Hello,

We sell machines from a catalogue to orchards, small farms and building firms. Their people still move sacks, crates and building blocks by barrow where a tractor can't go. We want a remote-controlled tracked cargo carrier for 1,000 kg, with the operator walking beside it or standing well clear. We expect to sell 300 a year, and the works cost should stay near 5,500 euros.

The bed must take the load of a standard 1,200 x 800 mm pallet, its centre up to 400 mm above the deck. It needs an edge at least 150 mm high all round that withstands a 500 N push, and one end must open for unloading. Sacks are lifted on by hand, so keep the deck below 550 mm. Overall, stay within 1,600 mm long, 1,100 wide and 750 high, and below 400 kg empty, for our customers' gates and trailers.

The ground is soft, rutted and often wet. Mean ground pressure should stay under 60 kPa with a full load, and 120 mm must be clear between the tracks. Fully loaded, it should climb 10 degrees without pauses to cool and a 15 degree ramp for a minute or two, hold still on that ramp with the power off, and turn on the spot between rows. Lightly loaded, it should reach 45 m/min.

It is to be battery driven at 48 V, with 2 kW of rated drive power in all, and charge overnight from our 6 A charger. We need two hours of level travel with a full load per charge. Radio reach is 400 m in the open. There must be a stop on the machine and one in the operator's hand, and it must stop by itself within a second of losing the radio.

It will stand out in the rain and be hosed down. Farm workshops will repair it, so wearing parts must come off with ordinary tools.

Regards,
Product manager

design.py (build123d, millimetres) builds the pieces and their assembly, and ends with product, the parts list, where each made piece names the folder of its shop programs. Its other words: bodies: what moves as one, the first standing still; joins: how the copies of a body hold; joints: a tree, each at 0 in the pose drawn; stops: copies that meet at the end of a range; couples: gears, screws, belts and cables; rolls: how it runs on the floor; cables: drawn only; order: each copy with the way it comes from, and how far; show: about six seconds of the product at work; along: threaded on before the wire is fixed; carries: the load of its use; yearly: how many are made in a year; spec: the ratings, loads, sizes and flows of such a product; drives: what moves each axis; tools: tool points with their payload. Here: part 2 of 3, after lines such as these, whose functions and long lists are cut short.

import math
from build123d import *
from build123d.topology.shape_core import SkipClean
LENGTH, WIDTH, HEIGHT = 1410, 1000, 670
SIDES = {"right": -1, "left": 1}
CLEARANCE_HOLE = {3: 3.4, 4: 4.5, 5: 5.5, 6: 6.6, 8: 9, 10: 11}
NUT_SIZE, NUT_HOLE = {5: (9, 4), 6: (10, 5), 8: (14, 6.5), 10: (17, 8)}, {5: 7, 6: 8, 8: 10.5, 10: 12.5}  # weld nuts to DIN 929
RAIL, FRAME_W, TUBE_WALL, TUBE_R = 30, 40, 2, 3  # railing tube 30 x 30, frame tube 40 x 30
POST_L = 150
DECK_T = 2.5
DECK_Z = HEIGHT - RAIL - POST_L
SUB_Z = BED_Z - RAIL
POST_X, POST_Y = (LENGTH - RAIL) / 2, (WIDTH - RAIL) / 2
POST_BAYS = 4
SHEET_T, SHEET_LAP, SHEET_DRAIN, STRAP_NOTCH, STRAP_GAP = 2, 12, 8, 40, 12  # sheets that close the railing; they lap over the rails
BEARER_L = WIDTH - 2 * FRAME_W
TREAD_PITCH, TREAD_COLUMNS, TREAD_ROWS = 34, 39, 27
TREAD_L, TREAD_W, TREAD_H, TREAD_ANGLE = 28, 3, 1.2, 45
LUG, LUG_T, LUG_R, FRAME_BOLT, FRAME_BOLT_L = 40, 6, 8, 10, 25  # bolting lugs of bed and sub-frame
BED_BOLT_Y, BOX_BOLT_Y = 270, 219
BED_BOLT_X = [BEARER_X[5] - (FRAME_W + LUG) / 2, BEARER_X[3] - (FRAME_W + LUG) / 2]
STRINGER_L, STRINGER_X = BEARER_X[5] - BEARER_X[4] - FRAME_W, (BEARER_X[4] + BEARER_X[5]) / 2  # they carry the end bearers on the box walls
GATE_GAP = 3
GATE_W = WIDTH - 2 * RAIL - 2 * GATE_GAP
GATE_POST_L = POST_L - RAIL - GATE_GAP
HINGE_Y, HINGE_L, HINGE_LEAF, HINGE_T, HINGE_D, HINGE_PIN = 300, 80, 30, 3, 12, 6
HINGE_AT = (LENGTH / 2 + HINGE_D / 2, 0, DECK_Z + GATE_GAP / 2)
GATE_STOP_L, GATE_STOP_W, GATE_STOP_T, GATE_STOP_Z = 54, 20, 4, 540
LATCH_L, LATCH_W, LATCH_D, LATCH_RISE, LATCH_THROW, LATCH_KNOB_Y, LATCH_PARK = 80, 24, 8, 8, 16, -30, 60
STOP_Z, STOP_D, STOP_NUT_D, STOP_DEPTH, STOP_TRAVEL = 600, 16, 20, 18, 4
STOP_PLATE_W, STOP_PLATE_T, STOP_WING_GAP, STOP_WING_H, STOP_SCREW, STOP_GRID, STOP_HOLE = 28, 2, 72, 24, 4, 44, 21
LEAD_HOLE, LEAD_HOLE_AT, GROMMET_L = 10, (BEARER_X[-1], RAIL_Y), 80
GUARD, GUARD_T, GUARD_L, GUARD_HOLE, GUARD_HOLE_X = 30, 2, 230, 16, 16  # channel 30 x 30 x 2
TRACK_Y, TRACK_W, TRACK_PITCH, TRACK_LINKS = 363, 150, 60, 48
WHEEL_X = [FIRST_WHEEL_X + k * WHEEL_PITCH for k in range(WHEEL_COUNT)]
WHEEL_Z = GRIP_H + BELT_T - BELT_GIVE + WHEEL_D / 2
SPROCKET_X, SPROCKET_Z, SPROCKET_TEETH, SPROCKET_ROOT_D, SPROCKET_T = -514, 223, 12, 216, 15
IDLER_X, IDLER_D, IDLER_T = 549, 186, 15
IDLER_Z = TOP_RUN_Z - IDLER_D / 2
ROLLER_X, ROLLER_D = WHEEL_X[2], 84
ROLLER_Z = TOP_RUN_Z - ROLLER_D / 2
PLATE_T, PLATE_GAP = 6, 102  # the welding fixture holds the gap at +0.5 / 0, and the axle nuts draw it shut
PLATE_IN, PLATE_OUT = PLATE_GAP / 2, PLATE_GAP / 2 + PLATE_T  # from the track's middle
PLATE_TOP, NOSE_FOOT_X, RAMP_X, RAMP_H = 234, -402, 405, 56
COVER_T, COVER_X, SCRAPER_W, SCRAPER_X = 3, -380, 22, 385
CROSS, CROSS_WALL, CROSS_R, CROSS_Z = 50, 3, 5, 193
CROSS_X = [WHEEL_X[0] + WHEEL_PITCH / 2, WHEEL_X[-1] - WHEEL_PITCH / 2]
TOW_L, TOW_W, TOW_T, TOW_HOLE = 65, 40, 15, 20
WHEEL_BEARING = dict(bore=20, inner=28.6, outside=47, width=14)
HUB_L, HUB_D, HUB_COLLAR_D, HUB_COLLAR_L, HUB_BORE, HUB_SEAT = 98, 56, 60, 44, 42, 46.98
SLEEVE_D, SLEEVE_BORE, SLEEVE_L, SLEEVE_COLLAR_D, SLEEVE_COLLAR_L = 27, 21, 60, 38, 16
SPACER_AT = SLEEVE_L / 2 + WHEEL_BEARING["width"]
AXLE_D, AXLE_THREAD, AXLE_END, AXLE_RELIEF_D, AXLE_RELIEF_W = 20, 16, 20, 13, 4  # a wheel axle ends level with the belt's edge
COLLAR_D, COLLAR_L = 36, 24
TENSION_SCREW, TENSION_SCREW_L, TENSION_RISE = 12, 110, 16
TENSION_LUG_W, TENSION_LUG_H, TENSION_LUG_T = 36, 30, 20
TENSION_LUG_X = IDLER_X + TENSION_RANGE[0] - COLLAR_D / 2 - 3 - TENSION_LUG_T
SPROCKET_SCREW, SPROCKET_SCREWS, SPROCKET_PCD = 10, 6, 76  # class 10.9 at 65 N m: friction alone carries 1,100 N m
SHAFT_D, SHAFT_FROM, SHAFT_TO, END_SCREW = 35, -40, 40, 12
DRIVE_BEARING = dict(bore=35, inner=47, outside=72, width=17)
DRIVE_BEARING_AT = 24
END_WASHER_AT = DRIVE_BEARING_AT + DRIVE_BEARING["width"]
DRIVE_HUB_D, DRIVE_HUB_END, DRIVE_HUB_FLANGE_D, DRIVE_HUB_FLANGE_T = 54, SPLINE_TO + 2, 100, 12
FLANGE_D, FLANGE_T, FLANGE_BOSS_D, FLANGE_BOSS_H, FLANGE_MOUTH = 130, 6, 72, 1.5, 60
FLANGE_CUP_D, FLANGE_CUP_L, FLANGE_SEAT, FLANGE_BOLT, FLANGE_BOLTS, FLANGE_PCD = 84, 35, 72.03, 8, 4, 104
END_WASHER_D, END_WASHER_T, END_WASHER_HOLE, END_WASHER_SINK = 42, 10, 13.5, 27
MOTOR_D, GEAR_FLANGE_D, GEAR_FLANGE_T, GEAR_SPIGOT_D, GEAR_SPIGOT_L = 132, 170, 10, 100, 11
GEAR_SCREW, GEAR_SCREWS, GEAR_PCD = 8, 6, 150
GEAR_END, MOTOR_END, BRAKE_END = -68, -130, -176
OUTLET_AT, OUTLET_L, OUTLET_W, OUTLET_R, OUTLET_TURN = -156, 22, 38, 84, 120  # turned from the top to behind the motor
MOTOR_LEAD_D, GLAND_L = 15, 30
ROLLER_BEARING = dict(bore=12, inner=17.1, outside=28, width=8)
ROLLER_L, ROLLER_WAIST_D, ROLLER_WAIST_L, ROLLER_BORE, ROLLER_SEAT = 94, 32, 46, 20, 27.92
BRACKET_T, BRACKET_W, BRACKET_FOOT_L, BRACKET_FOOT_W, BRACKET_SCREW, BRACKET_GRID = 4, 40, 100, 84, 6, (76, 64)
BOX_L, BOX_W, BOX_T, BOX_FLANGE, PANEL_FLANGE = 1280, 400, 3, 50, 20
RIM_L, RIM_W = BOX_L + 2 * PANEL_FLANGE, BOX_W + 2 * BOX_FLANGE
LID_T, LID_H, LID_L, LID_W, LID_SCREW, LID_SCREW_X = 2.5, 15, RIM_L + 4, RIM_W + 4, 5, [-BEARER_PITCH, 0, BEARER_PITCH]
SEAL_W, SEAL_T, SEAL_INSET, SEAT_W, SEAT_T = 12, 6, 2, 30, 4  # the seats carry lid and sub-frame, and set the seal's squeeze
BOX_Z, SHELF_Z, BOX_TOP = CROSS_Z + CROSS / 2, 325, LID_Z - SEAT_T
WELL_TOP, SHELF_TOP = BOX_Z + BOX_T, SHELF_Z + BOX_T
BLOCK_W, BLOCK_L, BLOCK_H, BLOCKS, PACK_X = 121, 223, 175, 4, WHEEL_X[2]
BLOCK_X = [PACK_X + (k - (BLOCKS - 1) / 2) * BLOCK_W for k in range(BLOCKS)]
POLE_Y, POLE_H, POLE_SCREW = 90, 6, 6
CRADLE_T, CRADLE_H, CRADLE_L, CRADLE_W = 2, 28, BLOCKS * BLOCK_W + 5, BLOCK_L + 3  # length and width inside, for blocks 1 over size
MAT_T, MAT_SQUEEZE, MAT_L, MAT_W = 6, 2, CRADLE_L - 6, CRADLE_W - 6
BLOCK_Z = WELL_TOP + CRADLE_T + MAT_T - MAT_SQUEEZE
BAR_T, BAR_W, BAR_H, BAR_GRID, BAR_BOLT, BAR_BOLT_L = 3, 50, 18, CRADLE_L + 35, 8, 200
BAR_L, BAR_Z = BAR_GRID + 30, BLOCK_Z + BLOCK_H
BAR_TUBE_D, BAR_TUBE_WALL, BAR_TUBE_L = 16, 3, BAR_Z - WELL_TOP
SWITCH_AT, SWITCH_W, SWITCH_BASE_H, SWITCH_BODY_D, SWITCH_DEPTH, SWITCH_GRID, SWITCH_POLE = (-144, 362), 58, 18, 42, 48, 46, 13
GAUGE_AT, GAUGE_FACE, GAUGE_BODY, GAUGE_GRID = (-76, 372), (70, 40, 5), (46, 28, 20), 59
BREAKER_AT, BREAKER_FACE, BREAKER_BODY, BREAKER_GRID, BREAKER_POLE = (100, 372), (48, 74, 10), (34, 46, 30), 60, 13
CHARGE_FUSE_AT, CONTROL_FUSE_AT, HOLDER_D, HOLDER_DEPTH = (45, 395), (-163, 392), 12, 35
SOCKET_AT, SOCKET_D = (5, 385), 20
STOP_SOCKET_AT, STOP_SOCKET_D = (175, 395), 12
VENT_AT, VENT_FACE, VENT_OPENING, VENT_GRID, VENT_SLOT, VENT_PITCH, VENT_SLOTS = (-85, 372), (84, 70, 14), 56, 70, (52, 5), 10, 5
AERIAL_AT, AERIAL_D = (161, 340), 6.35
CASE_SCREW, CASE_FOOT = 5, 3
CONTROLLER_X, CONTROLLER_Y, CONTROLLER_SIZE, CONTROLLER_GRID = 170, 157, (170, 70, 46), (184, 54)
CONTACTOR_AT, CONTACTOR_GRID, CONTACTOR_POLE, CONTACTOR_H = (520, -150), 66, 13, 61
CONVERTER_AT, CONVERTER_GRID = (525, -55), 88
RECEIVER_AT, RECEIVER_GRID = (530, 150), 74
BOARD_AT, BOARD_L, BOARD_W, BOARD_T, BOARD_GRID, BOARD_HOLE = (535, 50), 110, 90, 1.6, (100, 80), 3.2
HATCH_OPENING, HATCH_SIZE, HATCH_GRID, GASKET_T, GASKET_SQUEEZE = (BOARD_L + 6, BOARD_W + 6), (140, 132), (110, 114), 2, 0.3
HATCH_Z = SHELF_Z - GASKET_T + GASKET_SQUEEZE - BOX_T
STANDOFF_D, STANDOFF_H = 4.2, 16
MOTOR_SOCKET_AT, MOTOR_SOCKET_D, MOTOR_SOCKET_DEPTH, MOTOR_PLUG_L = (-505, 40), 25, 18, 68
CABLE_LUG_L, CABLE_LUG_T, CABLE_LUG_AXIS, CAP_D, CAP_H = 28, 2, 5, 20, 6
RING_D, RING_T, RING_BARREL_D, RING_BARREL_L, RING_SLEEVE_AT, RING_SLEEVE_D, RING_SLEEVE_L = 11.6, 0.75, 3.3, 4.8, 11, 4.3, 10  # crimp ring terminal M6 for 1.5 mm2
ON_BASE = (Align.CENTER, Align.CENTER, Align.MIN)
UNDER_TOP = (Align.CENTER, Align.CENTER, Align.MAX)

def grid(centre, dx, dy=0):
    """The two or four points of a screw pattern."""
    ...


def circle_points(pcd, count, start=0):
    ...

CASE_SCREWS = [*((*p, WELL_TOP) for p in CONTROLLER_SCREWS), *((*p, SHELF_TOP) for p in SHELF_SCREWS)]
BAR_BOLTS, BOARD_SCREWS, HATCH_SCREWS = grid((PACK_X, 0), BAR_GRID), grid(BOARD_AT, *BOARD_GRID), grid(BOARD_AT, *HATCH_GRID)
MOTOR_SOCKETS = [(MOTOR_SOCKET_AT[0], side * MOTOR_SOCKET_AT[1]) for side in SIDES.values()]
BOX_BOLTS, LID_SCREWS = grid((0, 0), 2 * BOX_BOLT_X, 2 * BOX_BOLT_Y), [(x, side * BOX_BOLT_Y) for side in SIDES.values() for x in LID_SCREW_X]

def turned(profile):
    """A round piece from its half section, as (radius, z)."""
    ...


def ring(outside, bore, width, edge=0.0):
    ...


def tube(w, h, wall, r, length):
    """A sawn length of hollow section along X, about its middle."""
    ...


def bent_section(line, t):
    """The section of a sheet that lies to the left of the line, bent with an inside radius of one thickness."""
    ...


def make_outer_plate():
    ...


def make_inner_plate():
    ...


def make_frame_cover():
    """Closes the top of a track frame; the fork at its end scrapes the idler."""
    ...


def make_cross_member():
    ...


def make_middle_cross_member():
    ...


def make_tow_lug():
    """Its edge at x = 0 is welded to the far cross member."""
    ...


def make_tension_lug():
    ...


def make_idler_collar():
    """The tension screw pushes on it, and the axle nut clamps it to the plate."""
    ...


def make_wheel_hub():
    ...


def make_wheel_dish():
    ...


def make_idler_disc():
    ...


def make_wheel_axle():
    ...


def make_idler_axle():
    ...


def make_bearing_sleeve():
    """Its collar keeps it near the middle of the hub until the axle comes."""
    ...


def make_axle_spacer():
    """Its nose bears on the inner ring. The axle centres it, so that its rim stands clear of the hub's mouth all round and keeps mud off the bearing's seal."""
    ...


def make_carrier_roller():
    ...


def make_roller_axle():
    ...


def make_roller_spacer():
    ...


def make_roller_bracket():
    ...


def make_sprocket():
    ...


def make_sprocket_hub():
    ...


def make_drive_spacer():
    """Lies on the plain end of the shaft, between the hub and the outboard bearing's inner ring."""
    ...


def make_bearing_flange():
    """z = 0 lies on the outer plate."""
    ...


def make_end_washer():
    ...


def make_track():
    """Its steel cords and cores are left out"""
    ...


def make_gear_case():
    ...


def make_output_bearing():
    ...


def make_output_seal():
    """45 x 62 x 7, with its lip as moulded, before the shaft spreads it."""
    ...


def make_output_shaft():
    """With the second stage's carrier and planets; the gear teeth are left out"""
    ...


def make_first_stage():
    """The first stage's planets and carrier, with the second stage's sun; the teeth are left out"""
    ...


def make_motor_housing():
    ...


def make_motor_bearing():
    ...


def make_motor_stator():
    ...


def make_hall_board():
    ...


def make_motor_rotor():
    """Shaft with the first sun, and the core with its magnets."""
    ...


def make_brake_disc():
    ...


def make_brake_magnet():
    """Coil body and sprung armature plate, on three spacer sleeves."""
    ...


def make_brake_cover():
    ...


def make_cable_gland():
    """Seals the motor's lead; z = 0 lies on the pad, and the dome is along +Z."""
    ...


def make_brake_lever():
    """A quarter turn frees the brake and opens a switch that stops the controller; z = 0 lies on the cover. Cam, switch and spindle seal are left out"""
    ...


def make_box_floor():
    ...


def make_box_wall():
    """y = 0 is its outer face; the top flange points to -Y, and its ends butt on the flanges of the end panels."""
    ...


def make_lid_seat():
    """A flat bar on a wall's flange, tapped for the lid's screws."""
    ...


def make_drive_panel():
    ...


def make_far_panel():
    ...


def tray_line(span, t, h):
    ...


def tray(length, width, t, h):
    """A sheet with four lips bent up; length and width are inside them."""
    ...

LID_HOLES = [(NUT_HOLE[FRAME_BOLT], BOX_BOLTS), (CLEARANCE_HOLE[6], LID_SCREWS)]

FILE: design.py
def make_box_lid():
    """Drawn on its back; its lips hang over the box's rim."""
    with BuildPart() as lid:
        add(tray(LID_L, LID_W, LID_T, LID_H))
        for d, points in LID_HOLES:
            with Locations(*points):
                Hole(d / 2)
    return lid.part


def make_lid_seal():
    """Foam tape, laid round the rim with its ends butted."""
    length, width = RIM_L - 2 * SEAL_INSET, RIM_W - 2 * SEAL_INSET
    with BuildPart() as seal:
        with BuildSketch():
            RectangleRounded(length, width, SEAL_W + 2)
            RectangleRounded(length - 2 * SEAL_W, width - 2 * SEAL_W, 2, mode=Mode.SUBTRACT)
        extrude(amount=SEAL_T)
    return seal.part


def make_battery_cradle():
    return tray(CRADLE_L, CRADLE_W, CRADLE_T, CRADLE_H)


def make_battery_mat():
    with BuildPart() as mat:
        with BuildSketch():
            RectangleRounded(MAT_L, MAT_W, LUG_R)
        extrude(amount=MAT_T)
    return mat.part


BAR_LINE = [(-BAR_W / 2, BAR_H), (-BAR_W / 2, 0), (BAR_W / 2, 0), (BAR_W / 2, BAR_H)]


def make_clamp_bar():
    """A channel that two long bolts draw down on the batteries."""
    with BuildPart() as bar:
        with BuildSketch(Plane.YZ):
            add(bent_section(BAR_LINE, BAR_T))
        extrude(amount=BAR_L / 2, both=True)
        with GridLocations(BAR_GRID, 0, 2, 1):
            Hole(CLEARANCE_HOLE[BAR_BOLT] / 2)
    return bar.part


def make_clamp_tube():
    """The bolts come tight on these, which sets the squeeze of the mat."""
    return ring(BAR_TUBE_D, BAR_TUBE_D - 2 * BAR_TUBE_WALL, BAR_TUBE_L)


def make_board_hatch():
    """Carries the mixer board, and drops out of the far shelf with it."""
    with BuildPart() as hatch:
        with BuildSketch():
            RectangleRounded(*HATCH_SIZE, LUG_R)
        extrude(amount=BOX_T)
        with GridLocations(*HATCH_GRID, 2, 2):
            Hole(CLEARANCE_HOLE[CASE_SCREW] / 2)
        with GridLocations(*BOARD_GRID, 2, 2):
            Hole(STANDOFF_D / 2)
    return hatch.part


def make_hatch_gasket():
    with BuildPart() as gasket:
        with BuildSketch():
            RectangleRounded(*HATCH_SIZE, LUG_R)
            RectangleRounded(*HATCH_OPENING, BOX_T, mode=Mode.SUBTRACT)
            with GridLocations(*HATCH_GRID, 2, 2):
                Circle(CLEARANCE_HOLE[CASE_SCREW] / 2, mode=Mode.SUBTRACT)
        extrude(amount=GASKET_T)
    return gasket.part


def make_mixer_board():
    with BuildPart() as board:
        with BuildSketch():
            Rectangle(BOARD_L, BOARD_W)
            with GridLocations(*BOARD_GRID, 2, 2):
                Circle(BOARD_HOLE / 2, mode=Mode.SUBTRACT)
        extrude(amount=BOARD_T)
    return board.part


# ---------------------------------------------------------------- sub-frame, bed, railing and tailgate

def make_side_rail():
    """The hole under the far corner post is a drain, and on the left the way of the stop button's lead."""
    with BuildPart() as rail:
        add(tube(FRAME_W, RAIL, TUBE_WALL, TUBE_R, LENGTH))
        with Locations((LEAD_HOLE_AT[0], 0)):
            Hole(LEAD_HOLE / 2)
    return rail.part


def make_stringer():
    return tube(FRAME_W, RAIL, TUBE_WALL, TUBE_R, STRINGER_L)


def make_bearer():
    return tube(FRAME_W, RAIL, TUBE_WALL, TUBE_R, BEARER_L)


def make_top_rail():
    return tube(RAIL, RAIL, TUBE_WALL, TUBE_R, LENGTH)


def make_end_rail():
    return tube(RAIL, RAIL, TUBE_WALL, TUBE_R, WIDTH - 2 * RAIL)


def make_post():
    return tube(RAIL, RAIL, TUBE_WALL, TUBE_R, POST_L)


STOP_ALONG = DECK_Z + POST_L / 2 - STOP_Z


def make_stop_post():
    """The corner post that houses the stop button; -X is its top, and +Z faces away from the bed."""
    with BuildPart() as post:
        add(make_post())
        with Locations((STOP_ALONG, 0, RAIL / 2)):
            Hole(STOP_HOLE / 2, 2 * TUBE_WALL)
            with GridLocations(STOP_GRID, 0, 2, 1):
                Hole(STOP_SCREW / 2, 2 * TUBE_WALL)
    return post.part


STOP_PLATE_LINE = tray_line(STOP_WING_GAP, STOP_PLATE_T, STOP_WING_H)


def make_stop_plate():
    """Its two wings take a knock before the button's head does, and leave the sides open for a hand."""
    with BuildPart() as plate:
        with BuildSketch(Plane.XZ):
            add(bent_section(STOP_PLATE_LINE, STOP_PLATE_T))
        extrude(amount=STOP_PLATE_W / 2, both=True)
        fillet(plate.edges().filter_by(Axis.X).group_by(Axis.Z)[-1], LUG_R)
        Hole(STOP_D / 2 + 0.1)
        with GridLocations(STOP_GRID, 0, 2, 1):
            Hole(CLEARANCE_HOLE[STOP_SCREW] / 2)
    return plate.part


def make_lead_guard():
    """A channel under the far bearer that carries the stop button's lead across the left track; grommet and lead go in through its hole."""
    with BuildPart() as guard:
        with BuildSketch(Plane.YZ):
            Rectangle(GUARD, GUARD, align=(Align.CENTER, Align.MIN))
            with Locations((0, GUARD_T)):
                Rectangle(GUARD - 2 * GUARD_T, GUARD, align=(Align.CENTER, Align.MIN), mode=Mode.SUBTRACT)
        extrude(amount=GUARD_L)
        with Locations((GUARD_HOLE_X, 0)):
            Hole(GUARD_HOLE / 2)
    return guard.part


def make_gate_stop():
    """Welded to the gate's outer face, it meets the corner post when the bolts line up with their keeps, and the sub-frame when the gate hangs open."""
    with BuildPart() as stop:
        with BuildSketch():
            RectangleRounded(GATE_STOP_W, GATE_STOP_L, TUBE_R)
        extrude(amount=GATE_STOP_T)
    return stop.part


def make_gate_rail():
    return tube(RAIL, RAIL, TUBE_WALL, TUBE_R, GATE_W)


def make_gate_post():
    return tube(RAIL, RAIL, TUBE_WALL, TUBE_R, GATE_POST_L)


def railing_sheet(length, height, bays, pitch, drain=0):
    """Drawn from its foot up; each bay has a notch under the top rail for a strap, and one at the deck for rain."""
    with BuildPart() as sheet:
        with BuildSketch():
            Rectangle(length, height, align=(Align.CENTER, Align.MIN))
            with Locations((0, height)), GridLocations(pitch, 0, bays, 1):
                RectangleRounded(STRAP_NOTCH, 2 * (SHEET_LAP + STRAP_GAP), TUBE_R, mode=Mode.SUBTRACT)
            if drain:
                with GridLocations(pitch, 0, bays, 1):
                    RectangleRounded(STRAP_NOTCH, 2 * drain, TUBE_R, mode=Mode.SUBTRACT)
        extrude(amount=SHEET_T)
    return sheet.part


def make_side_sheet():
    return railing_sheet(LENGTH - 2 * RAIL - 2 * SHEET_T, POST_L + SHEET_LAP, POST_BAYS, 2 * POST_X / POST_BAYS, SHEET_DRAIN)


def make_end_sheet():
    return railing_sheet(WIDTH - 2 * RAIL - SHEET_T, POST_L + SHEET_LAP, POST_BAYS, 2 * POST_Y / POST_BAYS, SHEET_DRAIN)


def make_gate_sheet():
    return railing_sheet(GATE_W - 2 * GATE_GAP, GATE_POST_L + 2 * SHEET_LAP, 2, (GATE_W - RAIL) / 2)


def make_frame_lug():
    """Its edge at +X is welded to a bearer."""
    with BuildPart() as lug:
        with BuildSketch() as outline:
            Rectangle(LUG, LUG)
            fillet(outline.vertices().group_by(Axis.X)[0], LUG_R)
            Circle(NUT_HOLE[FRAME_BOLT] / 2, mode=Mode.SUBTRACT)
        extrude(amount=LUG_T)
    return lug.part


def make_deck():
    """Rows of embossed treads that lie crosswise in turn, inside a plain border for the posts."""
    with BuildPart() as tread:
        with BuildSketch():
            Rectangle(TREAD_L + 2 * TREAD_H, TREAD_W + 2 * TREAD_H)
        extrude(amount=TREAD_H, taper=45)
    with BuildPart() as row:
        Box(TREAD_COLUMNS * TREAD_PITCH, TREAD_PITCH, DECK_T, align=ON_BASE)
        for z, mode in ((DECK_T, Mode.ADD), (0, Mode.SUBTRACT)):
            with Locations(*[Location(((k - TREAD_COLUMNS // 2) * TREAD_PITCH, 0, z), TREAD_ANGLE * (-1) ** k) for k in range(TREAD_COLUMNS)]):
                add(tread.part, mode=mode)
    with BuildPart() as border:
        with BuildSketch():
            Rectangle(LENGTH, WIDTH)
            Rectangle(TREAD_COLUMNS * TREAD_PITCH, TREAD_ROWS * TREAD_PITCH, mode=Mode.SUBTRACT)
            with Locations(LEAD_HOLE_AT):
                Circle(LEAD_HOLE / 2, mode=Mode.SUBTRACT)
        extrude(amount=DECK_T)
    rows = (row.part, mirror(row.part, Plane.XZ))
    with SkipClean():
        return border.part.fuse(*[Pos(0, (k - TREAD_ROWS // 2) * TREAD_PITCH) * rows[k % 2] for k in range(TREAD_ROWS)], glue=True)


# ---------------------------------------------------------------- bought fittings of the tailgate

def hinge_leaf(way, knuckles):
    """A leaf that points up (1) or down (-1) from the pin along Y, with its knuckles as (middle, length)."""
    with BuildPart() as leaf:
        with Locations(((HINGE_T - HINGE_D) / 2, 0, way * (HINGE_LEAF + HINGE_D / 2 + 0.5) / 2)):
            Box(HINGE_T, HINGE_L, HINGE_LEAF - HINGE_D / 2 - 0.5)
        for y, length in knuckles:
            with BuildSketch(Plane.XZ.offset(y)):
                Circle(HINGE_D / 2)
                with Locations(((HINGE_T - HINGE_D) / 2, way * HINGE_D / 2)):
                    Rectangle(HINGE_T, HINGE_D)
            extrude(amount=length / 2, both=True)
    return leaf.part


def make_hinge_fixed_leaf():
    with BuildPart() as leaf:
        add(hinge_leaf(-1, [(way * 3 * HINGE_L / 8, HINGE_L / 4) for way in (-1, 1)]))
        Cylinder(HINGE_PIN / 2, HINGE_L, rotation=(90, 0, 0))
    return leaf.part


def make_hinge_moving_leaf():
    with BuildPart() as leaf:
        add(hinge_leaf(1, [(0, HINGE_L / 2 - 0.4)]))
        Cylinder(HINGE_PIN / 2 + 0.1, HINGE_L, rotation=(90, 0, 0), mode=Mode.SUBTRACT)
    return leaf.part


def latch_barrel(start, length, width, play):
    """A barrel along Y on its welding plate, which lies on x = 0."""
    with BuildPart() as barrel:
        with BuildSketch(Plane.XZ.offset(-start)):
            Rectangle(3, width, align=(Align.MIN, Align.CENTER))
            with Locations((LATCH_RISE, 0)):
                Circle(LATCH_D / 2 + 3)
                Circle((LATCH_D + play) / 2, mode=Mode.SUBTRACT)
        extrude(amount=-length)
    return barrel.part


def make_latch_barrel():
    """The knob's slot ends in a notch, which holds the bolt back against its spring."""
    with BuildPart() as barrel:
        add(latch_barrel(-LATCH_L, LATCH_L, LATCH_W, 0.3))
        with BuildSketch(Plane.YZ.offset(LATCH_RISE)), Locations((LATCH_KNOB_Y - LATCH_THROW / 2, 0)):
            SlotOverall(LATCH_THROW + 5, 5.3)
        extrude(amount=LATCH_D, mode=Mode.SUBTRACT)
        for turn in (LATCH_PARK / 2, LATCH_PARK):
            with Locations(Location((LATCH_RISE, LATCH_KNOB_Y - LATCH_THROW, 0), (0, 90 - turn, 0))):
                Cylinder(2.8, LATCH_D, align=ON_BASE, mode=Mode.SUBTRACT)
    return barrel.part


def make_latch_bolt():
    with BuildPart() as bolt:
        with Locations((LATCH_RISE, LATCH_THROW + 2 - LATCH_L / 2, 0)):
            Cylinder(LATCH_D / 2, LATCH_L, rotation=(90, 0, 0))
        chamfer(bolt.edges().filter_by(GeomType.CIRCLE), 1)
        with Locations(Location((LATCH_RISE, LATCH_KNOB_Y, 0), (0, 90, 0))):
            add(turned([(0, 0), (2.5, 0), (2.5, 8), (6, 9), (6, 13), (5, 14), (0, 14)]))
    return bolt.part


def make_latch_keep():
    return latch_barrel(GATE_GAP + 1, RAIL - 2, RAIL - 2, 1.5)


# ---------------------------------------------------------------- bought electrics

def poles(places, top, d=16):
    """Terminal posts with an M6 thread, whose tops lie at that height."""
    with BuildPart() as posts:
        with Locations(*[(x, y, top) for x, y in places]):
            Cylinder(d / 2, 16, align=UNDER_TOP)
    with BuildPart() as threads:
        with Locations(*[(x, y, top) for x, y in places]):
            Cylinder(POLE_SCREW / 2, 14, align=UNDER_TOP)
    return posts.part, threads.part


def footed_case(size, feet, sockets=()):
    """A case on a foot plate with M5 holes; sockets in its ends as (end, y, z, diameter)."""
    with BuildPart() as case:
        Box(*size, align=ON_BASE)
        fillet(case.edges().filter_by(Axis.Z), 3)
        with BuildSketch():
            RectangleRounded(max(size[0], 2 * feet[-1][0] + 14), max(size[1], 2 * feet[-1][1] + 14), 3)
            with Locations(*feet):
                Circle(CLEARANCE_HOLE[CASE_SCREW] / 2, mode=Mode.SUBTRACT)
        extrude(amount=CASE_FOOT)
        for end, y, z, d in sockets:
            with Locations(Location((end * size[0] / 2, y, z), (0, end * 90, 0))):
                Box(d + 4, d + 4, 2, align=ON_BASE)
                Cylinder(d / 2 + 0.5, 8, mode=Mode.SUBTRACT)
    return case.part


def with_poles(body, places, top):
    posts, threads = poles(places, top)
    with BuildPart() as unit:
        add(body)
        add(posts)
        add(threads, mode=Mode.SUBTRACT)
    return unit.part


POLE_PLACES = {"battery": [(0, POLE_Y), (0, -POLE_Y)], "breaker": [(0, -BREAKER_POLE), (0, BREAKER_POLE)], "contactor": [(0, -CONTACTOR_POLE), (0, CONTACTOR_POLE)], "switch": [(SWITCH_POLE, 0), (-SWITCH_POLE, 0)]}
CONTROLLER_SOCKETS = {"motor": (-1, 0, 31, 13), "hall": (-1, 0, 11, 6), "plus": (1, 9, 14, 8), "minus": (1, -9, 14, 8), "control": (1, 9, 34, 6), "minus tap": (1, -9, 34, 4)}
CONTACTOR_SIZE, CONTACTOR_SOCKETS = (50, 48, CONTACTOR_H - POLE_H), {"coil": (1, 13, 40, 5)}
CONVERTER_SIZE, CONVERTER_SOCKETS = (74, 74, 32), {"plus": (1, -24, 18, 4), "minus": (-1, -24, 18, 4), "gauge": (-1, -12, 18, 4), "out": (-1, 24, 18, 6), "sense": (1, 24, 18, 3)}
RECEIVER_SIZE, RECEIVER_SOCKETS = (60, 44, 24), {"pulses": (-1, -11, 12, 4), "stop": (1, -11, 12, 3), "aerial": (1, 11, 12, 3)}
BREAKER_DEPTH = BREAKER_BODY[2] + POLE_H


def make_battery():
    with BuildPart() as block:
        Box(BLOCK_W, BLOCK_L, BLOCK_H, align=ON_BASE)
        fillet(block.edges().filter_by(Axis.Z), 6)
    return with_poles(block.part, POLE_PLACES["battery"], BLOCK_H + POLE_H)


def make_controller():
    with BuildPart() as controller:
        add(footed_case(CONTROLLER_SIZE, grid((0, 0), *CONTROLLER_GRID), CONTROLLER_SOCKETS.values()))
        with Locations((0, 0, CONTROLLER_SIZE[2])), GridLocations(0, 8, 1, 7):  # cooling ribs
            Box(CONTROLLER_SIZE[0] - 10, 5, 4, align=UNDER_TOP, mode=Mode.SUBTRACT)
    return controller.part


def make_main_breaker():
    """z = 0 lies on the panel's face and the terminals are along +Z; its reset button is under the rubber boot."""
    with BuildPart() as body:
        with BuildSketch():
            RectangleRounded(*BREAKER_FACE[:2], 6)
        extrude(amount=-BREAKER_FACE[2])
        with Locations((0, 0, -BREAKER_FACE[2])):
            Cylinder(10, 8, align=UNDER_TOP)
        fillet(body.faces().sort_by(Axis.Z)[0].edges(), 3)
        with BuildSketch():
            RectangleRounded(*BREAKER_BODY[:2], 2)
        extrude(amount=BREAKER_BODY[2])
        with GridLocations(0, BREAKER_GRID, 1, 2):
            Hole(CASE_SCREW / 2, 8.5)
    return with_poles(body.part, POLE_PLACES["breaker"], BREAKER_DEPTH)


def make_vent():
    """The battery's gas leaves through louvres that open downward; z = 0 lies on the panel's face. The filter mat behind them is drawn solid"""
    length, gap = VENT_SLOT
    with BuildPart() as vent:
        with BuildSketch():
            RectangleRounded(*VENT_FACE[:2], 5)
        extrude(amount=VENT_FACE[2])
        chamfer(vent.faces().sort_by(Axis.Z)[-1].edges(), 2)
        with BuildSketch(Plane.YZ), Locations((-gap, VENT_FACE[2])), GridLocations(VENT_PITCH, 0, VENT_SLOTS, 1):
            Polygon((0, 0), (8, -8), (8 + gap, -8), (gap, 0), align=None)
        extrude(amount=length / 2, both=True, mode=Mode.SUBTRACT)
        with GridLocations(VENT_GRID, 0, 2, 1):
            Hole(CASE_SCREW / 2, 8.5)
    return vent.part


def make_contactor():
    return with_poles(footed_case(CONTACTOR_SIZE, grid((0, 0), CONTACTOR_GRID), CONTACTOR_SOCKETS.values()), POLE_PLACES["contactor"], CONTACTOR_H)


def make_converter():
    return footed_case(CONVERTER_SIZE, grid((0, 0), CONVERTER_GRID), CONVERTER_SOCKETS.values())


def make_receiver():
    return footed_case(RECEIVER_SIZE, grid((0, 0), RECEIVER_GRID), RECEIVER_SOCKETS.values())


def make_main_switch():
    """z = 0 lies on the panel's face; the contacts are behind it, along +Z."""
    with BuildPart() as body:
        with BuildSketch():
            RectangleRounded(SWITCH_W, SWITCH_W, 9)
        extrude(amount=-SWITCH_BASE_H)
        fillet(body.faces().sort_by(Axis.Z)[0].edges(), 3)
        Cylinder(SWITCH_BODY_D / 2, SWITCH_DEPTH - POLE_H, align=ON_BASE)
        with GridLocations(SWITCH_GRID, SWITCH_GRID, 2, 2):
            Hole(2, 10)
        with Locations((0, 0, -SWITCH_BASE_H)):
            Cylinder(6.05, 16, align=ON_BASE, mode=Mode.SUBTRACT)
    posts, threads = poles(POLE_PLACES["switch"], SWITCH_DEPTH, 14)
    with BuildPart() as switch:
        add([body.part, posts])
        add(threads, mode=Mode.SUBTRACT)
    return switch.part


def make_switch_knob():
    """A rimmed dish with a grip bar; z = 0 lies on the switch's base."""
    r = SWITCH_W / 2
    with BuildPart() as knob:
        add(turned([(0, -15), (6, -15), (6, 0.1), (r - 2, 0.1), (r, 11), (r - 2.5, 11), (r - 4, 4), (0, 4)]))
        with BuildSketch(Plane.XY.offset(4)):
            SlotOverall(38, 13)
        extrude(amount=25, taper=4)
        fillet(knob.faces().sort_by(Axis.Z)[-1].edges(), 3)
    return knob.part


def make_battery_gauge():
    with BuildPart() as gauge:
        Box(*GAUGE_FACE, align=UNDER_TOP)
        chamfer(gauge.faces().sort_by(Axis.Z)[0].edges(), 1)
        Box(*GAUGE_BODY, align=ON_BASE)
        with Locations((0, 0, -GAUGE_FACE[2])):
            Box(*GAUGE_BODY[:2], 1, mode=Mode.SUBTRACT)
        with GridLocations(GAUGE_GRID, 0, 2, 1):
            Hole(1.5, 4)
    return gauge.part


def make_stop_button():
    """Collar on the plate's face at z = 0, thread and contacts behind it."""
    return turned([(0, -STOP_DEPTH), (7, -STOP_DEPTH), (7, -10), (STOP_D / 2, -10), (STOP_D / 2, 0), (10, 0), (10, 4), (6.05, 4), (6.05, -STOP_TRAVEL), (0, -STOP_TRAVEL)])


def make_stop_head():
    with BuildPart() as head:
        add(turned([(0, 0), (6, 0), (6, 9), (14.5, 9), (14.5, 21), (0, 21)]))
        fillet(head.edges().filter_by(GeomType.CIRCLE).sort_by(Axis.Z)[-1], 6)
    return head.part


def make_stop_socket():
    """z = 0 lies on the panel's face."""
    r = STOP_SOCKET_D / 2
    return turned([(0, -16), (5, -16), (5, -11), (r, -11), (r, 0), (8.5, 0), (8.5, 3), (r, 3), (r, 12), (0, 12)])


def make_stop_plug():
    """Screwed on its socket; the lead leaves along +X."""
    with BuildPart() as plug:
        add(turned([(STOP_SOCKET_D / 2, 4), (8, 4), (8, 16), (7, 16), (7, 38), (0, 38), (0, 12), (STOP_SOCKET_D / 2, 12)]))
        with Locations(Location((0, 0, 30), (0, 90, 0))):
            Cylinder(6, 32, align=ON_BASE)
        with Locations(Location((32, 0, 30), (0, 90, 0))):
            Hole(2.6, 8)
    return plug.part


def make_grommet():
    """Snaps into a wall that begins at z = 0 and grips the lead; its sleeve lines the holes of both rails and the deck."""
    r = LEAD_HOLE / 2
    return turned([(2.5, -2), (r + 2, -2), (r + 2, 0), (r, 0), (r, TUBE_WALL), (r + 0.8, TUBE_WALL), (r - 0.5, TUBE_WALL + 2), (r - 1, GROMMET_L), (2.5, GROMMET_L)])


def make_motor_socket():
    """z = 0 lies on the shelf's underside, and its keyed mouth is along +Z."""
    r = MOTOR_SOCKET_D / 2
    return turned([(0, -MOTOR_SOCKET_DEPTH), (r - 1, -MOTOR_SOCKET_DEPTH), (r - 1, -12), (r, -12), (r, 0), (17, 0), (17, 3), (r, 3), (r, 16), (0, 16)])


def make_motor_plug():
    """Screwed on its socket, whose origin it shares."""
    r, lead = MOTOR_SOCKET_D / 2, MOTOR_LEAD_D / 2 + 0.1
    return turned([(r, 4), (18, 4), (18, 24), (15, 26), (15, MOTOR_PLUG_L - 8), (11, MOTOR_PLUG_L), (lead, MOTOR_PLUG_L), (lead, MOTOR_PLUG_L - 12), (0, MOTOR_PLUG_L - 12), (0, 16), (r, 16)])


def make_charging_socket():
    """With its cap on."""
    return turned([(0, -22), (7, -22), (7, -12), (SOCKET_D / 2, -12), (SOCKET_D / 2, 0), (13, 0), (13, 3), (11.5, 3), (11.5, 16), (10, 17), (0, 17)])


def make_aerial():
    with BuildPart() as aerial:
        add(turned([(0, -12), (AERIAL_D / 2, -12), (AERIAL_D / 2, 0), (5.5, 0), (5.5, 26), (0, 26)]))
        with Locations(Location((0, 0, 20), (90, 0, 0))):
            Cone(5, 3.5, 105, align=ON_BASE)
    return aerial.part


def make_fuse_holder():
    """With its cap on; z = 0 lies on the panel's face."""
    return turned([(0, -HOLDER_DEPTH), (5.5, -HOLDER_DEPTH), (5.5, -12), (HOLDER_D / 2, -12), (HOLDER_D / 2, 0), (8, 0), (8, 3), (7, 3), (7, 12), (6, 13), (0, 13)])


def make_terminal_cap():
    """Pushed on a terminal screw's head, it covers head, lug and post."""
    with BuildPart() as cap:
        Cylinder(CAP_D / 2, CAP_H, align=ON_BASE)
        fillet(cap.edges().filter_by(GeomType.CIRCLE).sort_by(Axis.Z)[-1], 2)
        with BuildSketch():
            RegularPolygon(4.9, 6, major_radius=False)
        extrude(amount=4, mode=Mode.SUBTRACT)
    return cap.part


def make_cable_lug():
    with BuildPart() as lug:
        with BuildSketch():
            with Locations((6, 0)):
                SlotOverall(24, 12)
            Circle(POLE_SCREW / 2 + 0.2, mode=Mode.SUBTRACT)
        extrude(amount=CABLE_LUG_T)
        with BuildSketch(Plane.YZ.offset(CABLE_LUG_L)), Locations((0, CABLE_LUG_AXIS)):
            Circle(CABLE_LUG_AXIS - 0.2)
        extrude(amount=-16)
    return lug.part


def make_ring_terminal():
    with BuildPart() as terminal:
        with BuildSketch():
            Circle(RING_D / 2)
            Rectangle(RING_SLEEVE_AT - 0.2, 0.85 * RING_BARREL_D, align=(Align.MIN, Align.CENTER))
            Circle(POLE_SCREW / 2 + 0.2, mode=Mode.SUBTRACT)
        extrude(amount=RING_T)
        with BuildSketch(Plane.YZ.offset(RING_SLEEVE_AT - 0.8)), Locations((0, RING_BARREL_D / 2)):
            Circle(RING_BARREL_D / 2)
            Circle(RING_BARREL_D / 2 - RING_T, mode=Mode.SUBTRACT)
        extrude(amount=RING_BARREL_L)
    return terminal.part


def make_ring_sleeve():
    with BuildPart() as sleeve:
        with BuildSketch(Plane.YZ.offset(RING_SLEEVE_AT)), Locations((0, RING_BARREL_D / 2)):
            Circle(RING_SLEEVE_D / 2)
            Circle(RING_BARREL_D / 2 + 0.03, mode=Mode.SUBTRACT)
        extrude(amount=RING_SLEEVE_L)
    return sleeve.part


# ---------------------------------------------------------------- standard parts

def hexagon(flats, height, bore=0.0):
    with BuildPart() as part:
        r, edge = flats / math.sqrt(3) + 0.01, min(0.06 * flats, height / 4)
        add(turned([(bore / 2, 0), (r, 0), (r, height - edge), (flats / 2 - 0.2, height), (bore / 2, height)]))
        with BuildSketch():
            RegularPolygon(flats / 2, 6, major_radius=False)
        extrude(amount=height, mode=Mode.INTERSECT)
    return part.part


def screw(head, d, length, key=0.0):
    """A head that stands on z = 0, its shank, and a hexagon socket of that size."""
    top = head.bounding_box().max.Z
    with BuildPart() as part:
        add(head)
        add(turned([(0, 0), (d / 2, 0), (d / 2, 0.6 - length), (d / 2 - 0.6, -length), (0, -length)]))
        if key:
            with BuildSketch(Plane.XY.offset(top)):
                RegularPolygon(key / 2, 6, major_radius=False)
            extrude(amount=-0.45 * d, mode=Mode.SUBTRACT)
    return part.part


def hex_bolt(d, length):
    flats, height = {6: (10, 4), 8: (13, 5.3), 12: (18, 7.5)}[d]
    return screw(hexagon(flats, height), d, length)


def cap_screw(d, length):
    across, key = {3: (5.5, 2.5), 4: (7, 3), 5: (8.5, 4), 8: (13, 6), 10: (16, 8)}[d]
    return screw(turned([(0, 0), (across / 2, 0), (across / 2, 0.9 * d), (across / 2 - 0.1 * d, d), (0, d)]), d, length, key)


def make_button_screw():
    return screw(turned([(0, 0), (5.25, 0), (5.25, 0.8), (4.2, 2.3), (2.8, 3.3), (0, 3.3)]), BRACKET_SCREW, 12, 4)


def make_end_screw():
    return screw(turned([(0, 0), (13.44, 0), (END_SCREW / 2, -7.44), (0, -7.44)]), END_SCREW, 30, 8)


def flanged_hexagon(flats, height, flange, bore=0.0):
    with BuildPart() as part:
        add(hexagon(flats, height, bore))
        add(turned([(bore / 2, 0), (flange / 2, 0), (flange / 2, 0.15 * height), (flats / 2, 0.28 * height), (bore / 2, 0.28 * height)]))
    return part.part

def make_frame_bolt():
    return screw(flanged_hexagon(15, 9.2, 22), FRAME_BOLT, FRAME_BOLT_L)


def weld_nut(d):
    """Stands on z = 0; its collar centres it in the sheet's hole."""
    with BuildPart() as nut:
        add(hexagon(*NUT_SIZE[d], d))
        with Locations((0, 0, -0.5)):
            add(ring(NUT_HOLE[d] - 0.1, d, 0.5))
    return nut.part


def inner_ring(bearing):
    return ring(bearing["inner"], bearing["bore"], bearing["width"], 0.3)


def outer_ring(bearing):
    return ring(bearing["outside"], bearing["inner"] + 0.1, bearing["width"], 0.3)


# ---------------------------------------------------------------- places

def facing(at, z_dir, x_dir):
    return Location(Plane(at, x_dir=x_dir, z_dir=z_dir))


def across(x, z, side, out=0.0, way=1):
    """On an axle, that far outward of the track's middle; Z points outward (way 1) or inward, and Y up."""
    return facing((x, side * (TRACK_Y + out), z), (0, side * way, 0), (-side * way, 0, 0))


def upright(y):
    """For pieces that are drawn in the side view."""
    return facing((0, y, 0), (0, -1, 0), (1, 0, 0))


def pair(x, z, side, out):
    """Two places on an axle that face away from each other: outboard, then inboard."""
    return [across(x, z, side, way * out, way) for way in (1, -1)]


def on_drive_panel(at, depth=0.0):
    return facing((-BOX_L / 2 + depth, *at), (1, 0, 0), (0, 1, 0))


def on_far_panel(at, way=1):
    """On the outer face, pointing out (way 1), or on the inner face, pointing in."""
    return facing((BOX_L / 2 - (0 if way > 0 else BOX_T), *at), (way, 0, 0), (0, way, 0))


def tension_place(x, side, way):
    """On the axis of the outboard (way 1) or inboard tension screw; Z points to the drive end, Y away from the plate."""
    return facing((x, side * (TRACK_Y + way * (PLATE_OUT + TENSION_RISE)), IDLER_Z), (-1, 0, 0), (0, 0, side * way))


BOTH = list(SIDES.values())
FLIP, CROSSWISE, STANDING = Rot(180, 0, 0), Rot(0, 0, 90), Rot(0, 90, 0)
ROAD_WHEELS = [(x, WHEEL_Z, side) for side in BOTH for x in WHEEL_X]
IDLERS = [(IDLER_X, IDLER_Z, side) for side in BOTH]
HUBS = ROAD_WHEELS + IDLERS
ROLLERS = [(ROLLER_X, ROLLER_Z, side) for side in BOTH]
SPROCKETS = [(SPROCKET_X, SPROCKET_Z, side) for side in BOTH]
MOTORS = [across(*at, -PLATE_OUT) for at in SPROCKETS]
BRAKES = [motor * Rot(0, 0, side * OUTLET_TURN) for motor, side in zip(MOTORS, BOTH)]
OUTLETS = [brake * Pos(0, OUTLET_R, OUTLET_AT) * FLIP for brake in BRAKES]
MOTOR_PLUGS = [Pos(*p, SHELF_Z) * FLIP for p in MOTOR_SOCKETS]
TENSIONERS = [(side, way) for side in BOTH for way in (1, -1)]
SIDE_POSTS = [((2 * k / POST_BAYS - 1) * POST_X, side * POST_Y) for side in BOTH for k in range(POST_BAYS + 1)]
END_POSTS = [(-POST_X, (2 * k / POST_BAYS - 1) * POST_Y) for k in range(1, POST_BAYS)]
BED_BOLTS = [p for x in BED_BOLT_X for p in grid((0, 0), 2 * x, 2 * BED_BOLT_Y)]
STRINGERS = grid((0, 0), 2 * STRINGER_X, 2 * BOX_BOLT_Y)
STOP_MOUNT = Pos(LENGTH / 2, POST_Y, STOP_Z) * STANDING
STOP = STOP_MOUNT * Pos(0, 0, STOP_PLATE_T)
LATCHES = [Location((LENGTH / 2, side * GATE_W / 2, HEIGHT - RAIL / 2), (90 - 90 * side, 0, 0)) for side in BOTH]
HINGES = [Pos(HINGE_AT) * Pos(0, side * HINGE_Y) for side in BOTH]
BRACKET_BOLTS = [p for side in BOTH for p in grid((ROLLER_X, side * TRACK_Y), *BRACKET_GRID)]
BATTERIES = [Location((x, 0, BLOCK_Z), 180 * k) for k, x in enumerate(reversed(BLOCK_X))]
CONTROLLERS = {side: Pos(CONTROLLER_X, side * CONTROLLER_Y, WELL_TOP) for side in BOTH}
CONTACTOR, CONVERTER, RECEIVER = (Pos(*at, SHELF_TOP) for at in (CONTACTOR_AT, CONVERTER_AT, RECEIVER_AT))
BOARD = Pos(*BOARD_AT, HATCH_Z + STANDOFF_H)
SWITCH, BREAKER = on_drive_panel(SWITCH_AT), on_far_panel(BREAKER_AT, -1) * Pos(0, 0, -BOX_T)


def lug_place(x, y, z):
    return Location((x, y, z), 0 if x > 0 else 180)


# Each terminal post, and the directions in which its cable lugs point, from the lowest up
TERMINALS = {
    "pack plus": (BATTERIES[0] * Pos(0, POLE_Y, BLOCK_H + POLE_H), [0]),
    **{f"block {k + 1} minus": (BATTERIES[k] * Pos(0, -POLE_Y, BLOCK_H + POLE_H), [180 * (k + 1)]) for k in range(BLOCKS - 1)},
    **{f"block {k + 1} plus": (BATTERIES[k] * Pos(0, POLE_Y, BLOCK_H + POLE_H), [180 * k]) for k in range(1, BLOCKS)},
    "pack minus": (BATTERIES[-1] * Pos(0, -POLE_Y, BLOCK_H + POLE_H), [270, 0]),
    "breaker in": (BREAKER * Pos(0, BREAKER_POLE, BREAKER_DEPTH), [180]),
    "breaker out": (BREAKER * Pos(0, -BREAKER_POLE, BREAKER_DEPTH), [180]),
    "switch in": (SWITCH * Pos(SWITCH_POLE, 0, SWITCH_DEPTH), [0]),
    "switch out": (SWITCH * Pos(-SWITCH_POLE, 0, SWITCH_DEPTH), [90]),
    "contactor in": (CONTACTOR * Pos(0, -CONTACTOR_POLE, CONTACTOR_H), [180]),
    "contactor out": (CONTACTOR * Pos(0, CONTACTOR_POLE, CONTACTOR_H), [180, 90]),
}
CABLE_LUGS = {(name, k): post * Location((0, 0, k * CABLE_LUG_T), angle) for name, (post, angles) in TERMINALS.items() for k, angle in enumerate(angles)}
RINGS = {name: TERMINALS[name][0] * Pos(0, 0, CABLE_LUG_T) for name in ("breaker out", "contactor in")}  # the thin leads to the two fuses, each on top of a lug
TERMINAL_SCREWS = [post * Pos(0, 0, len(angles) * CABLE_LUG_T + (RING_T if name in RINGS else 0)) for name, (post, angles) in TERMINALS.items()]

if __name__ == "__main__":
    outer_plate, inner_plate, frame_cover, cross_member = make_outer_plate(), make_inner_plate(), make_frame_cover(), make_cross_member()
    tension_lug, idler_collar, tension_screw, tension_nut = make_tension_lug(), make_idler_collar(), hex_bolt(TENSION_SCREW, TENSION_SCREW_L), hexagon(18, 10.8, TENSION_SCREW)
    wheel_hub, wheel_dish, idler_disc, wheel_axle, idler_axle = make_wheel_hub(), make_wheel_dish(), make_idler_disc(), make_wheel_axle(), make_idler_axle()
    bearing_sleeve, axle_spacer, axle_nut = make_bearing_sleeve(), make_axle_spacer(), flanged_hexagon(24, 16, 34, AXLE_THREAD)
    wheel_inner, wheel_outer, roller_inner, roller_outer, drive_inner, drive_outer = (half(b) for b in (WHEEL_BEARING, ROLLER_BEARING, DRIVE_BEARING) for half in (inner_ring, outer_ring))
    carrier_roller, roller_axle, roller_spacer, roller_bracket, button_screw = make_carrier_roller(), make_roller_axle(), make_roller_spacer(), make_roller_bracket(), make_button_screw()
    sprocket, sprocket_hub, bearing_flange, end_washer, end_screw, drive_spacer = make_sprocket(), make_sprocket_hub(), make_bearing_flange(), make_end_washer(), make_end_screw(), make_drive_spacer()
    gear_case, output_shaft, output_bearing, output_seal, first_stage = make_gear_case(), make_output_shaft(), make_output_bearing(), make_output_seal(), make_first_stage()
    motor_housing, motor_stator, motor_rotor, motor_bearing, hall_board = make_motor_housing(), make_motor_stator(), make_motor_rotor(), make_motor_bearing(), make_hall_board()
    brake_disc, brake_magnet, brake_cover, track, box_wall = make_brake_disc(), make_brake_magnet(), make_brake_cover(), make_track(), make_box_wall()
    side_rail, bearer, top_rail, post, gate_rail, gate_post, frame_lug = make_side_rail(), make_bearer(), make_top_rail(), make_post(), make_gate_rail(), make_gate_post(), make_frame_lug()
    fixed_leaf, moving_leaf, latch, latch_bolt, latch_keep = make_hinge_fixed_leaf(), make_hinge_moving_leaf(), make_latch_barrel(), make_latch_bolt(), make_latch_keep()
    battery, controller, cable_lug, fuse_holder, standoff = make_battery(), make_controller(), make_cable_lug(), make_fuse_holder(), ring(STANDOFF_D, 3, STANDOFF_H)
    cable_gland, brake_lever, motor_socket, motor_plug, motor_socket_nut = make_cable_gland(), make_brake_lever(), make_motor_socket(), make_motor_plug(), hexagon(30, 5, MOTOR_SOCKET_D)
    drive_nut, bracket_nut, case_nut, frame_nut, holder_nut = weld_nut(GEAR_SCREW), weld_nut(BRACKET_SCREW), weld_nut(CASE_SCREW), weld_nut(FRAME_BOLT), hexagon(15, 4, HOLDER_D)
    frame_bolt, m6_bolt, flange_bolt, bar_bolt = make_frame_bolt(), hex_bolt(6, 12), hex_bolt(FLANGE_BOLT, 20), hex_bolt(BAR_BOLT, BAR_BOLT_L)
    clamp_tube, lid_seat, stringer, gate_stop, terminal_cap, side_sheet = make_clamp_tube(), make_lid_seat(), make_stringer(), make_gate_stop(), make_terminal_cap(), make_side_sheet()
    hatch_screw, stop_screw, ring_terminal, ring_sleeve = cap_screw(CASE_SCREW, 16), cap_screw(STOP_SCREW, 8), make_ring_terminal(), make_ring_sleeve()
    sprocket_screw, gear_screw, case_screw, switch_screw, small_screw = cap_screw(SPROCKET_SCREW, 25), cap_screw(GEAR_SCREW, 25), cap_screw(CASE_SCREW, 10), cap_screw(4, 12), cap_screw(3, 6)

    assembly = Compound(children=[
        *[upright(side * (TRACK_Y - PLATE_IN - PLATE_T / 2) + PLATE_T / 2) * inner_plate for side in BOTH],  # Inner plate
        *[upright(side * (TRACK_Y + PLATE_IN + PLATE_T / 2) + PLATE_T / 2) * outer_plate for side in BOTH],  # Outer plate
        *[Pos(0, side * TRACK_Y, PLATE_TOP) * frame_cover for side in BOTH],  # Frame cover
        *[Pos(x, 0, CROSS_Z) * CROSSWISE * cross_member for x in CROSS_X],  # Cross member
        Pos(sum(CROSS_X) / 2, 0, CROSS_Z) * CROSSWISE * make_middle_cross_member(),  # Middle cross member-1
        upright(TOW_T / 2) * Pos(CROSS_X[-1] + CROSS / 2, CROSS_Z) * make_tow_lug(),  # Tow lug-1
        *[tension_place(TENSION_LUG_X + TENSION_LUG_T, *at) * tension_lug for at in TENSIONERS],  # Tension lug
        Pos(0, 0, BOX_Z) * make_box_floor(),  # Box floor-1
        *[Location((0, side * BOX_W / 2, BOX_Z), 90 + 90 * side) * box_wall for side in BOTH],  # Box wall
        *[Pos(0, side * BOX_BOLT_Y, BOX_TOP + SEAT_T / 2) * lid_seat for side in BOTH],  # Lid seat
        on_drive_panel((0, SHELF_Z), BOX_T) * Rot(0, 180, 0) * make_drive_panel(),  # Drive panel-1
        on_far_panel((0, SHELF_Z)) * Pos(0, 0, -BOX_T) * make_far_panel(),  # Far panel-1
        Pos(PACK_X, 0, WELL_TOP) * make_battery_cradle(),  # Battery cradle-1
        Pos(0, 0, BOX_TOP) * make_lid_seal(),  # Lid seal-1
        Pos(0, 0, SUB_Z) * FLIP * make_box_lid(),  # Box lid-1
        *[Pos(*p, SUB_Z) * case_screw for p in LID_SCREWS],  # Lid screw
        *[across(*at, -PLATE_IN) * Pos(p) * drive_nut for at in SPROCKETS for p in circle_points(GEAR_PCD, GEAR_SCREWS)],  # Gear nut
        *[across(*at, PLATE_IN, -1) * Pos(p) * drive_nut for at in SPROCKETS for p in circle_points(FLANGE_PCD, FLANGE_BOLTS)],  # Flange nut
        *[Pos(*p, PLATE_TOP - COVER_T) * FLIP * bracket_nut for p in BRACKET_BOLTS],  # Bracket nut
        *[Pos(x, y, z - BOX_T) * FLIP * case_nut for x, y, z in CASE_SCREWS],  # Case nut
        *[Pos(*p, SHELF_TOP) * case_nut for p in HATCH_SCREWS],  # Hatch nut
        *[Pos(*p, BOX_Z) * FLIP * drive_nut for p in BAR_BOLTS],  # Clamp nut

        *[across(*at) * wheel_hub for at in HUBS],  # Wheel hub
        *[place * wheel_dish for at in ROAD_WHEELS for place in pair(*at, HUB_COLLAR_L / 2)],  # Wheel dish
        *[across(*at, -IDLER_T / 2) * idler_disc for at in IDLERS],  # Idler disc
        *[place * wheel_inner for at in HUBS for place in pair(*at, SLEEVE_L / 2)],  # Wheel bearing inner ring
        *[place * wheel_outer for at in HUBS for place in pair(*at, SLEEVE_L / 2)],  # Wheel bearing outer ring
        *[across(*at) * bearing_sleeve for at in HUBS],  # Bearing sleeve
        *[place * axle_spacer for at in HUBS for place in pair(*at, SPACER_AT)],  # Axle spacer
        *[across(*at) * wheel_axle for at in ROAD_WHEELS],  # Wheel axle
        *[across(*at) * idler_axle for at in IDLERS],  # Idler axle
        *[place * axle_nut for at in ROAD_WHEELS for place in pair(*at, PLATE_OUT)],  # Axle nut
        *[place * axle_nut for at in IDLERS for place in pair(*at, PLATE_OUT + COLLAR_L)],  # Axle nut
        *[place * idler_collar for at in IDLERS for place in pair(*at, PLATE_OUT)],  # Idler collar
        *[tension_place(IDLER_X - COLLAR_D / 2 - TENSION_SCREW_L, *at) * tension_screw for at in TENSIONERS],  # Tension screw
        *[tension_place(TENSION_LUG_X, *at) * tension_nut for at in TENSIONERS],  # Tension lock nut

        *[Pos(ROLLER_X, side * TRACK_Y, PLATE_TOP) * roller_bracket for side in BOTH],  # Roller bracket
        *[Pos(*p, PLATE_TOP + BRACKET_T) * m6_bolt for p in BRACKET_BOLTS],  # Bracket bolt
        *[across(*at) * carrier_roller for at in ROLLERS],  # Carrier roller
        *[across(*at) * roller_axle for at in ROLLERS],  # Roller axle
        *[place * roller_inner for at in ROLLERS for place in pair(*at, ROLLER_L / 2 - ROLLER_BEARING["width"])],  # Roller bearing inner ring
        *[place * roller_outer for at in ROLLERS for place in pair(*at, ROLLER_L / 2 - ROLLER_BEARING["width"])],  # Roller bearing outer ring
        *[place * roller_spacer for at in ROLLERS for place in pair(*at, ROLLER_L / 2)],  # Roller spacer
        *[place * button_screw for at in ROLLERS for place in pair(*at, PLATE_OUT)],  # Roller screw

        *[motor * gear_case for motor in MOTORS],  # Gear case
        *[motor * output_shaft for motor in MOTORS],  # Output shaft
        *[motor * Pos(0, 0, z) * output_bearing for motor in MOTORS for z in (-20, -7)],  # Output bearing
        *[motor * Pos(0, 0, 4) * output_seal for motor in MOTORS],  # Output seal
        *[motor * first_stage for motor in MOTORS],  # First stage
        *[motor * motor_housing for motor in MOTORS],  # Motor housing
        *[motor * motor_stator for motor in MOTORS],  # Motor stator
        *[motor * motor_rotor for motor in MOTORS],  # Motor rotor
        *[motor * Pos(0, 0, z) * motor_bearing for motor in MOTORS for z in (GEAR_END - 9, MOTOR_END)],  # Motor bearing
        *[motor * Pos(0, 0, MOTOR_END + 6) * hall_board for motor in MOTORS],  # Hall board
        *[motor * Pos(0, 0, MOTOR_END) * brake_disc for motor in MOTORS],  # Brake disc
        *[brake * Pos(0, 0, MOTOR_END) * brake_magnet for brake in BRAKES],  # Brake magnet
        *[brake * Pos(0, 0, MOTOR_END) * brake_cover for brake in BRAKES],  # Brake cover
        *[brake * Pos(0, 0, BRAKE_END) * FLIP * brake_lever for brake in BRAKES],  # Brake lever
        *[place * cable_gland for place in OUTLETS],  # Cable gland
        *[motor * Pos(*p, -GEAR_FLANGE_T) * FLIP * gear_screw for motor in MOTORS for p in circle_points(GEAR_PCD, GEAR_SCREWS)],  # Gear screw
        *[across(*at) * sprocket_hub for at in SPROCKETS],  # Sprocket hub
        *[across(*at, -SPROCKET_T / 2) * sprocket for at in SPROCKETS],  # Sprocket
        *[across(*at, SPROCKET_T / 2) * Pos(p) * sprocket_screw for at in SPROCKETS for p in circle_points(SPROCKET_PCD, SPROCKET_SCREWS)],  # Sprocket screw
        *[across(*at, DRIVE_HUB_END) * drive_spacer for at in SPROCKETS],  # Drive spacer
        *[across(*at, DRIVE_BEARING_AT) * drive_inner for at in SPROCKETS],  # Drive bearing inner ring
        *[across(*at, DRIVE_BEARING_AT) * drive_outer for at in SPROCKETS],  # Drive bearing outer ring
        *[across(*at, PLATE_OUT) * bearing_flange for at in SPROCKETS],  # Bearing flange
        *[across(*at, PLATE_OUT + FLANGE_T) * Pos(p) * flange_bolt for at in SPROCKETS for p in circle_points(FLANGE_PCD, FLANGE_BOLTS)],  # Flange bolt
        *[across(*at, END_WASHER_AT + END_WASHER_T) * end_washer for at in SPROCKETS],  # End washer
        *[across(*at, END_WASHER_AT + END_WASHER_T - 0.06) * end_screw for at in SPROCKETS],  # End screw
        *[upright(side * TRACK_Y) * track for side in BOTH],  # Track

        Pos(PACK_X, 0, WELL_TOP + CRADLE_T) * make_battery_mat(),  # Battery mat-1
        *[place * battery for place in BATTERIES],  # Battery
        *[Pos(*p, WELL_TOP) * clamp_tube for p in BAR_BOLTS],  # Clamp tube
        Pos(PACK_X, 0, BAR_Z) * make_clamp_bar(),  # Clamp bar-1
        *[Pos(*p, BAR_Z + BAR_T) * bar_bolt for p in BAR_BOLTS],  # Clamp bolt
        *[place * controller for place in CONTROLLERS.values()],  # Controller
        CONTACTOR * make_contactor(),  # Contactor-1
        CONVERTER * make_converter(),  # Converter-1
        RECEIVER * make_receiver(),  # Receiver-1
        *[Pos(x, y, z + CASE_FOOT) * case_screw for x, y, z in CASE_SCREWS],  # Case screw
        Pos(*BOARD_AT, HATCH_Z) * make_board_hatch(),  # Board hatch-1
        Pos(*BOARD_AT, HATCH_Z + BOX_T) * make_hatch_gasket(),  # Hatch gasket-1
        *[Pos(*p, HATCH_Z) * FLIP * hatch_screw for p in HATCH_SCREWS],  # Hatch screw
        *[Pos(*p, HATCH_Z) * standoff for p in BOARD_SCREWS],  # Standoff
        BOARD * make_mixer_board(),  # Mixer board-1
        *[Pos(*p, HATCH_Z + STANDOFF_H + BOARD_T) * small_screw for p in BOARD_SCREWS],  # Board screw
        SWITCH * make_main_switch(),  # Main switch-1
        SWITCH * Pos(0, 0, -SWITCH_BASE_H) * FLIP * make_switch_knob(),  # Switch knob-1
        *[on_drive_panel(p, BOX_T) * switch_screw for p in grid(SWITCH_AT, SWITCH_GRID, SWITCH_GRID)],  # Switch screw
        on_drive_panel(GAUGE_AT) * make_battery_gauge(),  # Battery gauge-1
        *[on_drive_panel(p, BOX_T) * small_screw for p in grid(GAUGE_AT, GAUGE_GRID)],  # Gauge screw
        BREAKER * make_main_breaker(),  # Main breaker-1
        *[BREAKER * Pos(0, way * BREAKER_GRID / 2, BOX_T) * case_screw for way in (-1, 1)],  # Breaker screw
        on_far_panel(VENT_AT) * make_vent(),  # Vent-1
        *[on_far_panel(p, -1) * case_screw for p in grid(VENT_AT, VENT_GRID)],  # Vent screw
        on_far_panel(STOP_SOCKET_AT) * make_stop_socket(),  # Stop socket-1
        on_far_panel(STOP_SOCKET_AT) * make_stop_plug(),  # Stop plug-1
        on_far_panel(STOP_SOCKET_AT, -1) * holder_nut,  # Stop socket nut-1
        on_far_panel(SOCKET_AT) * make_charging_socket(),  # Charging socket-1
        on_far_panel(SOCKET_AT, -1) * hexagon(24, 4, SOCKET_D),  # Socket nut-1
        on_far_panel(AERIAL_AT) * make_aerial(),  # Aerial-1
        on_far_panel(AERIAL_AT, -1) * hexagon(9, 3, AERIAL_D),  # Aerial nut-1
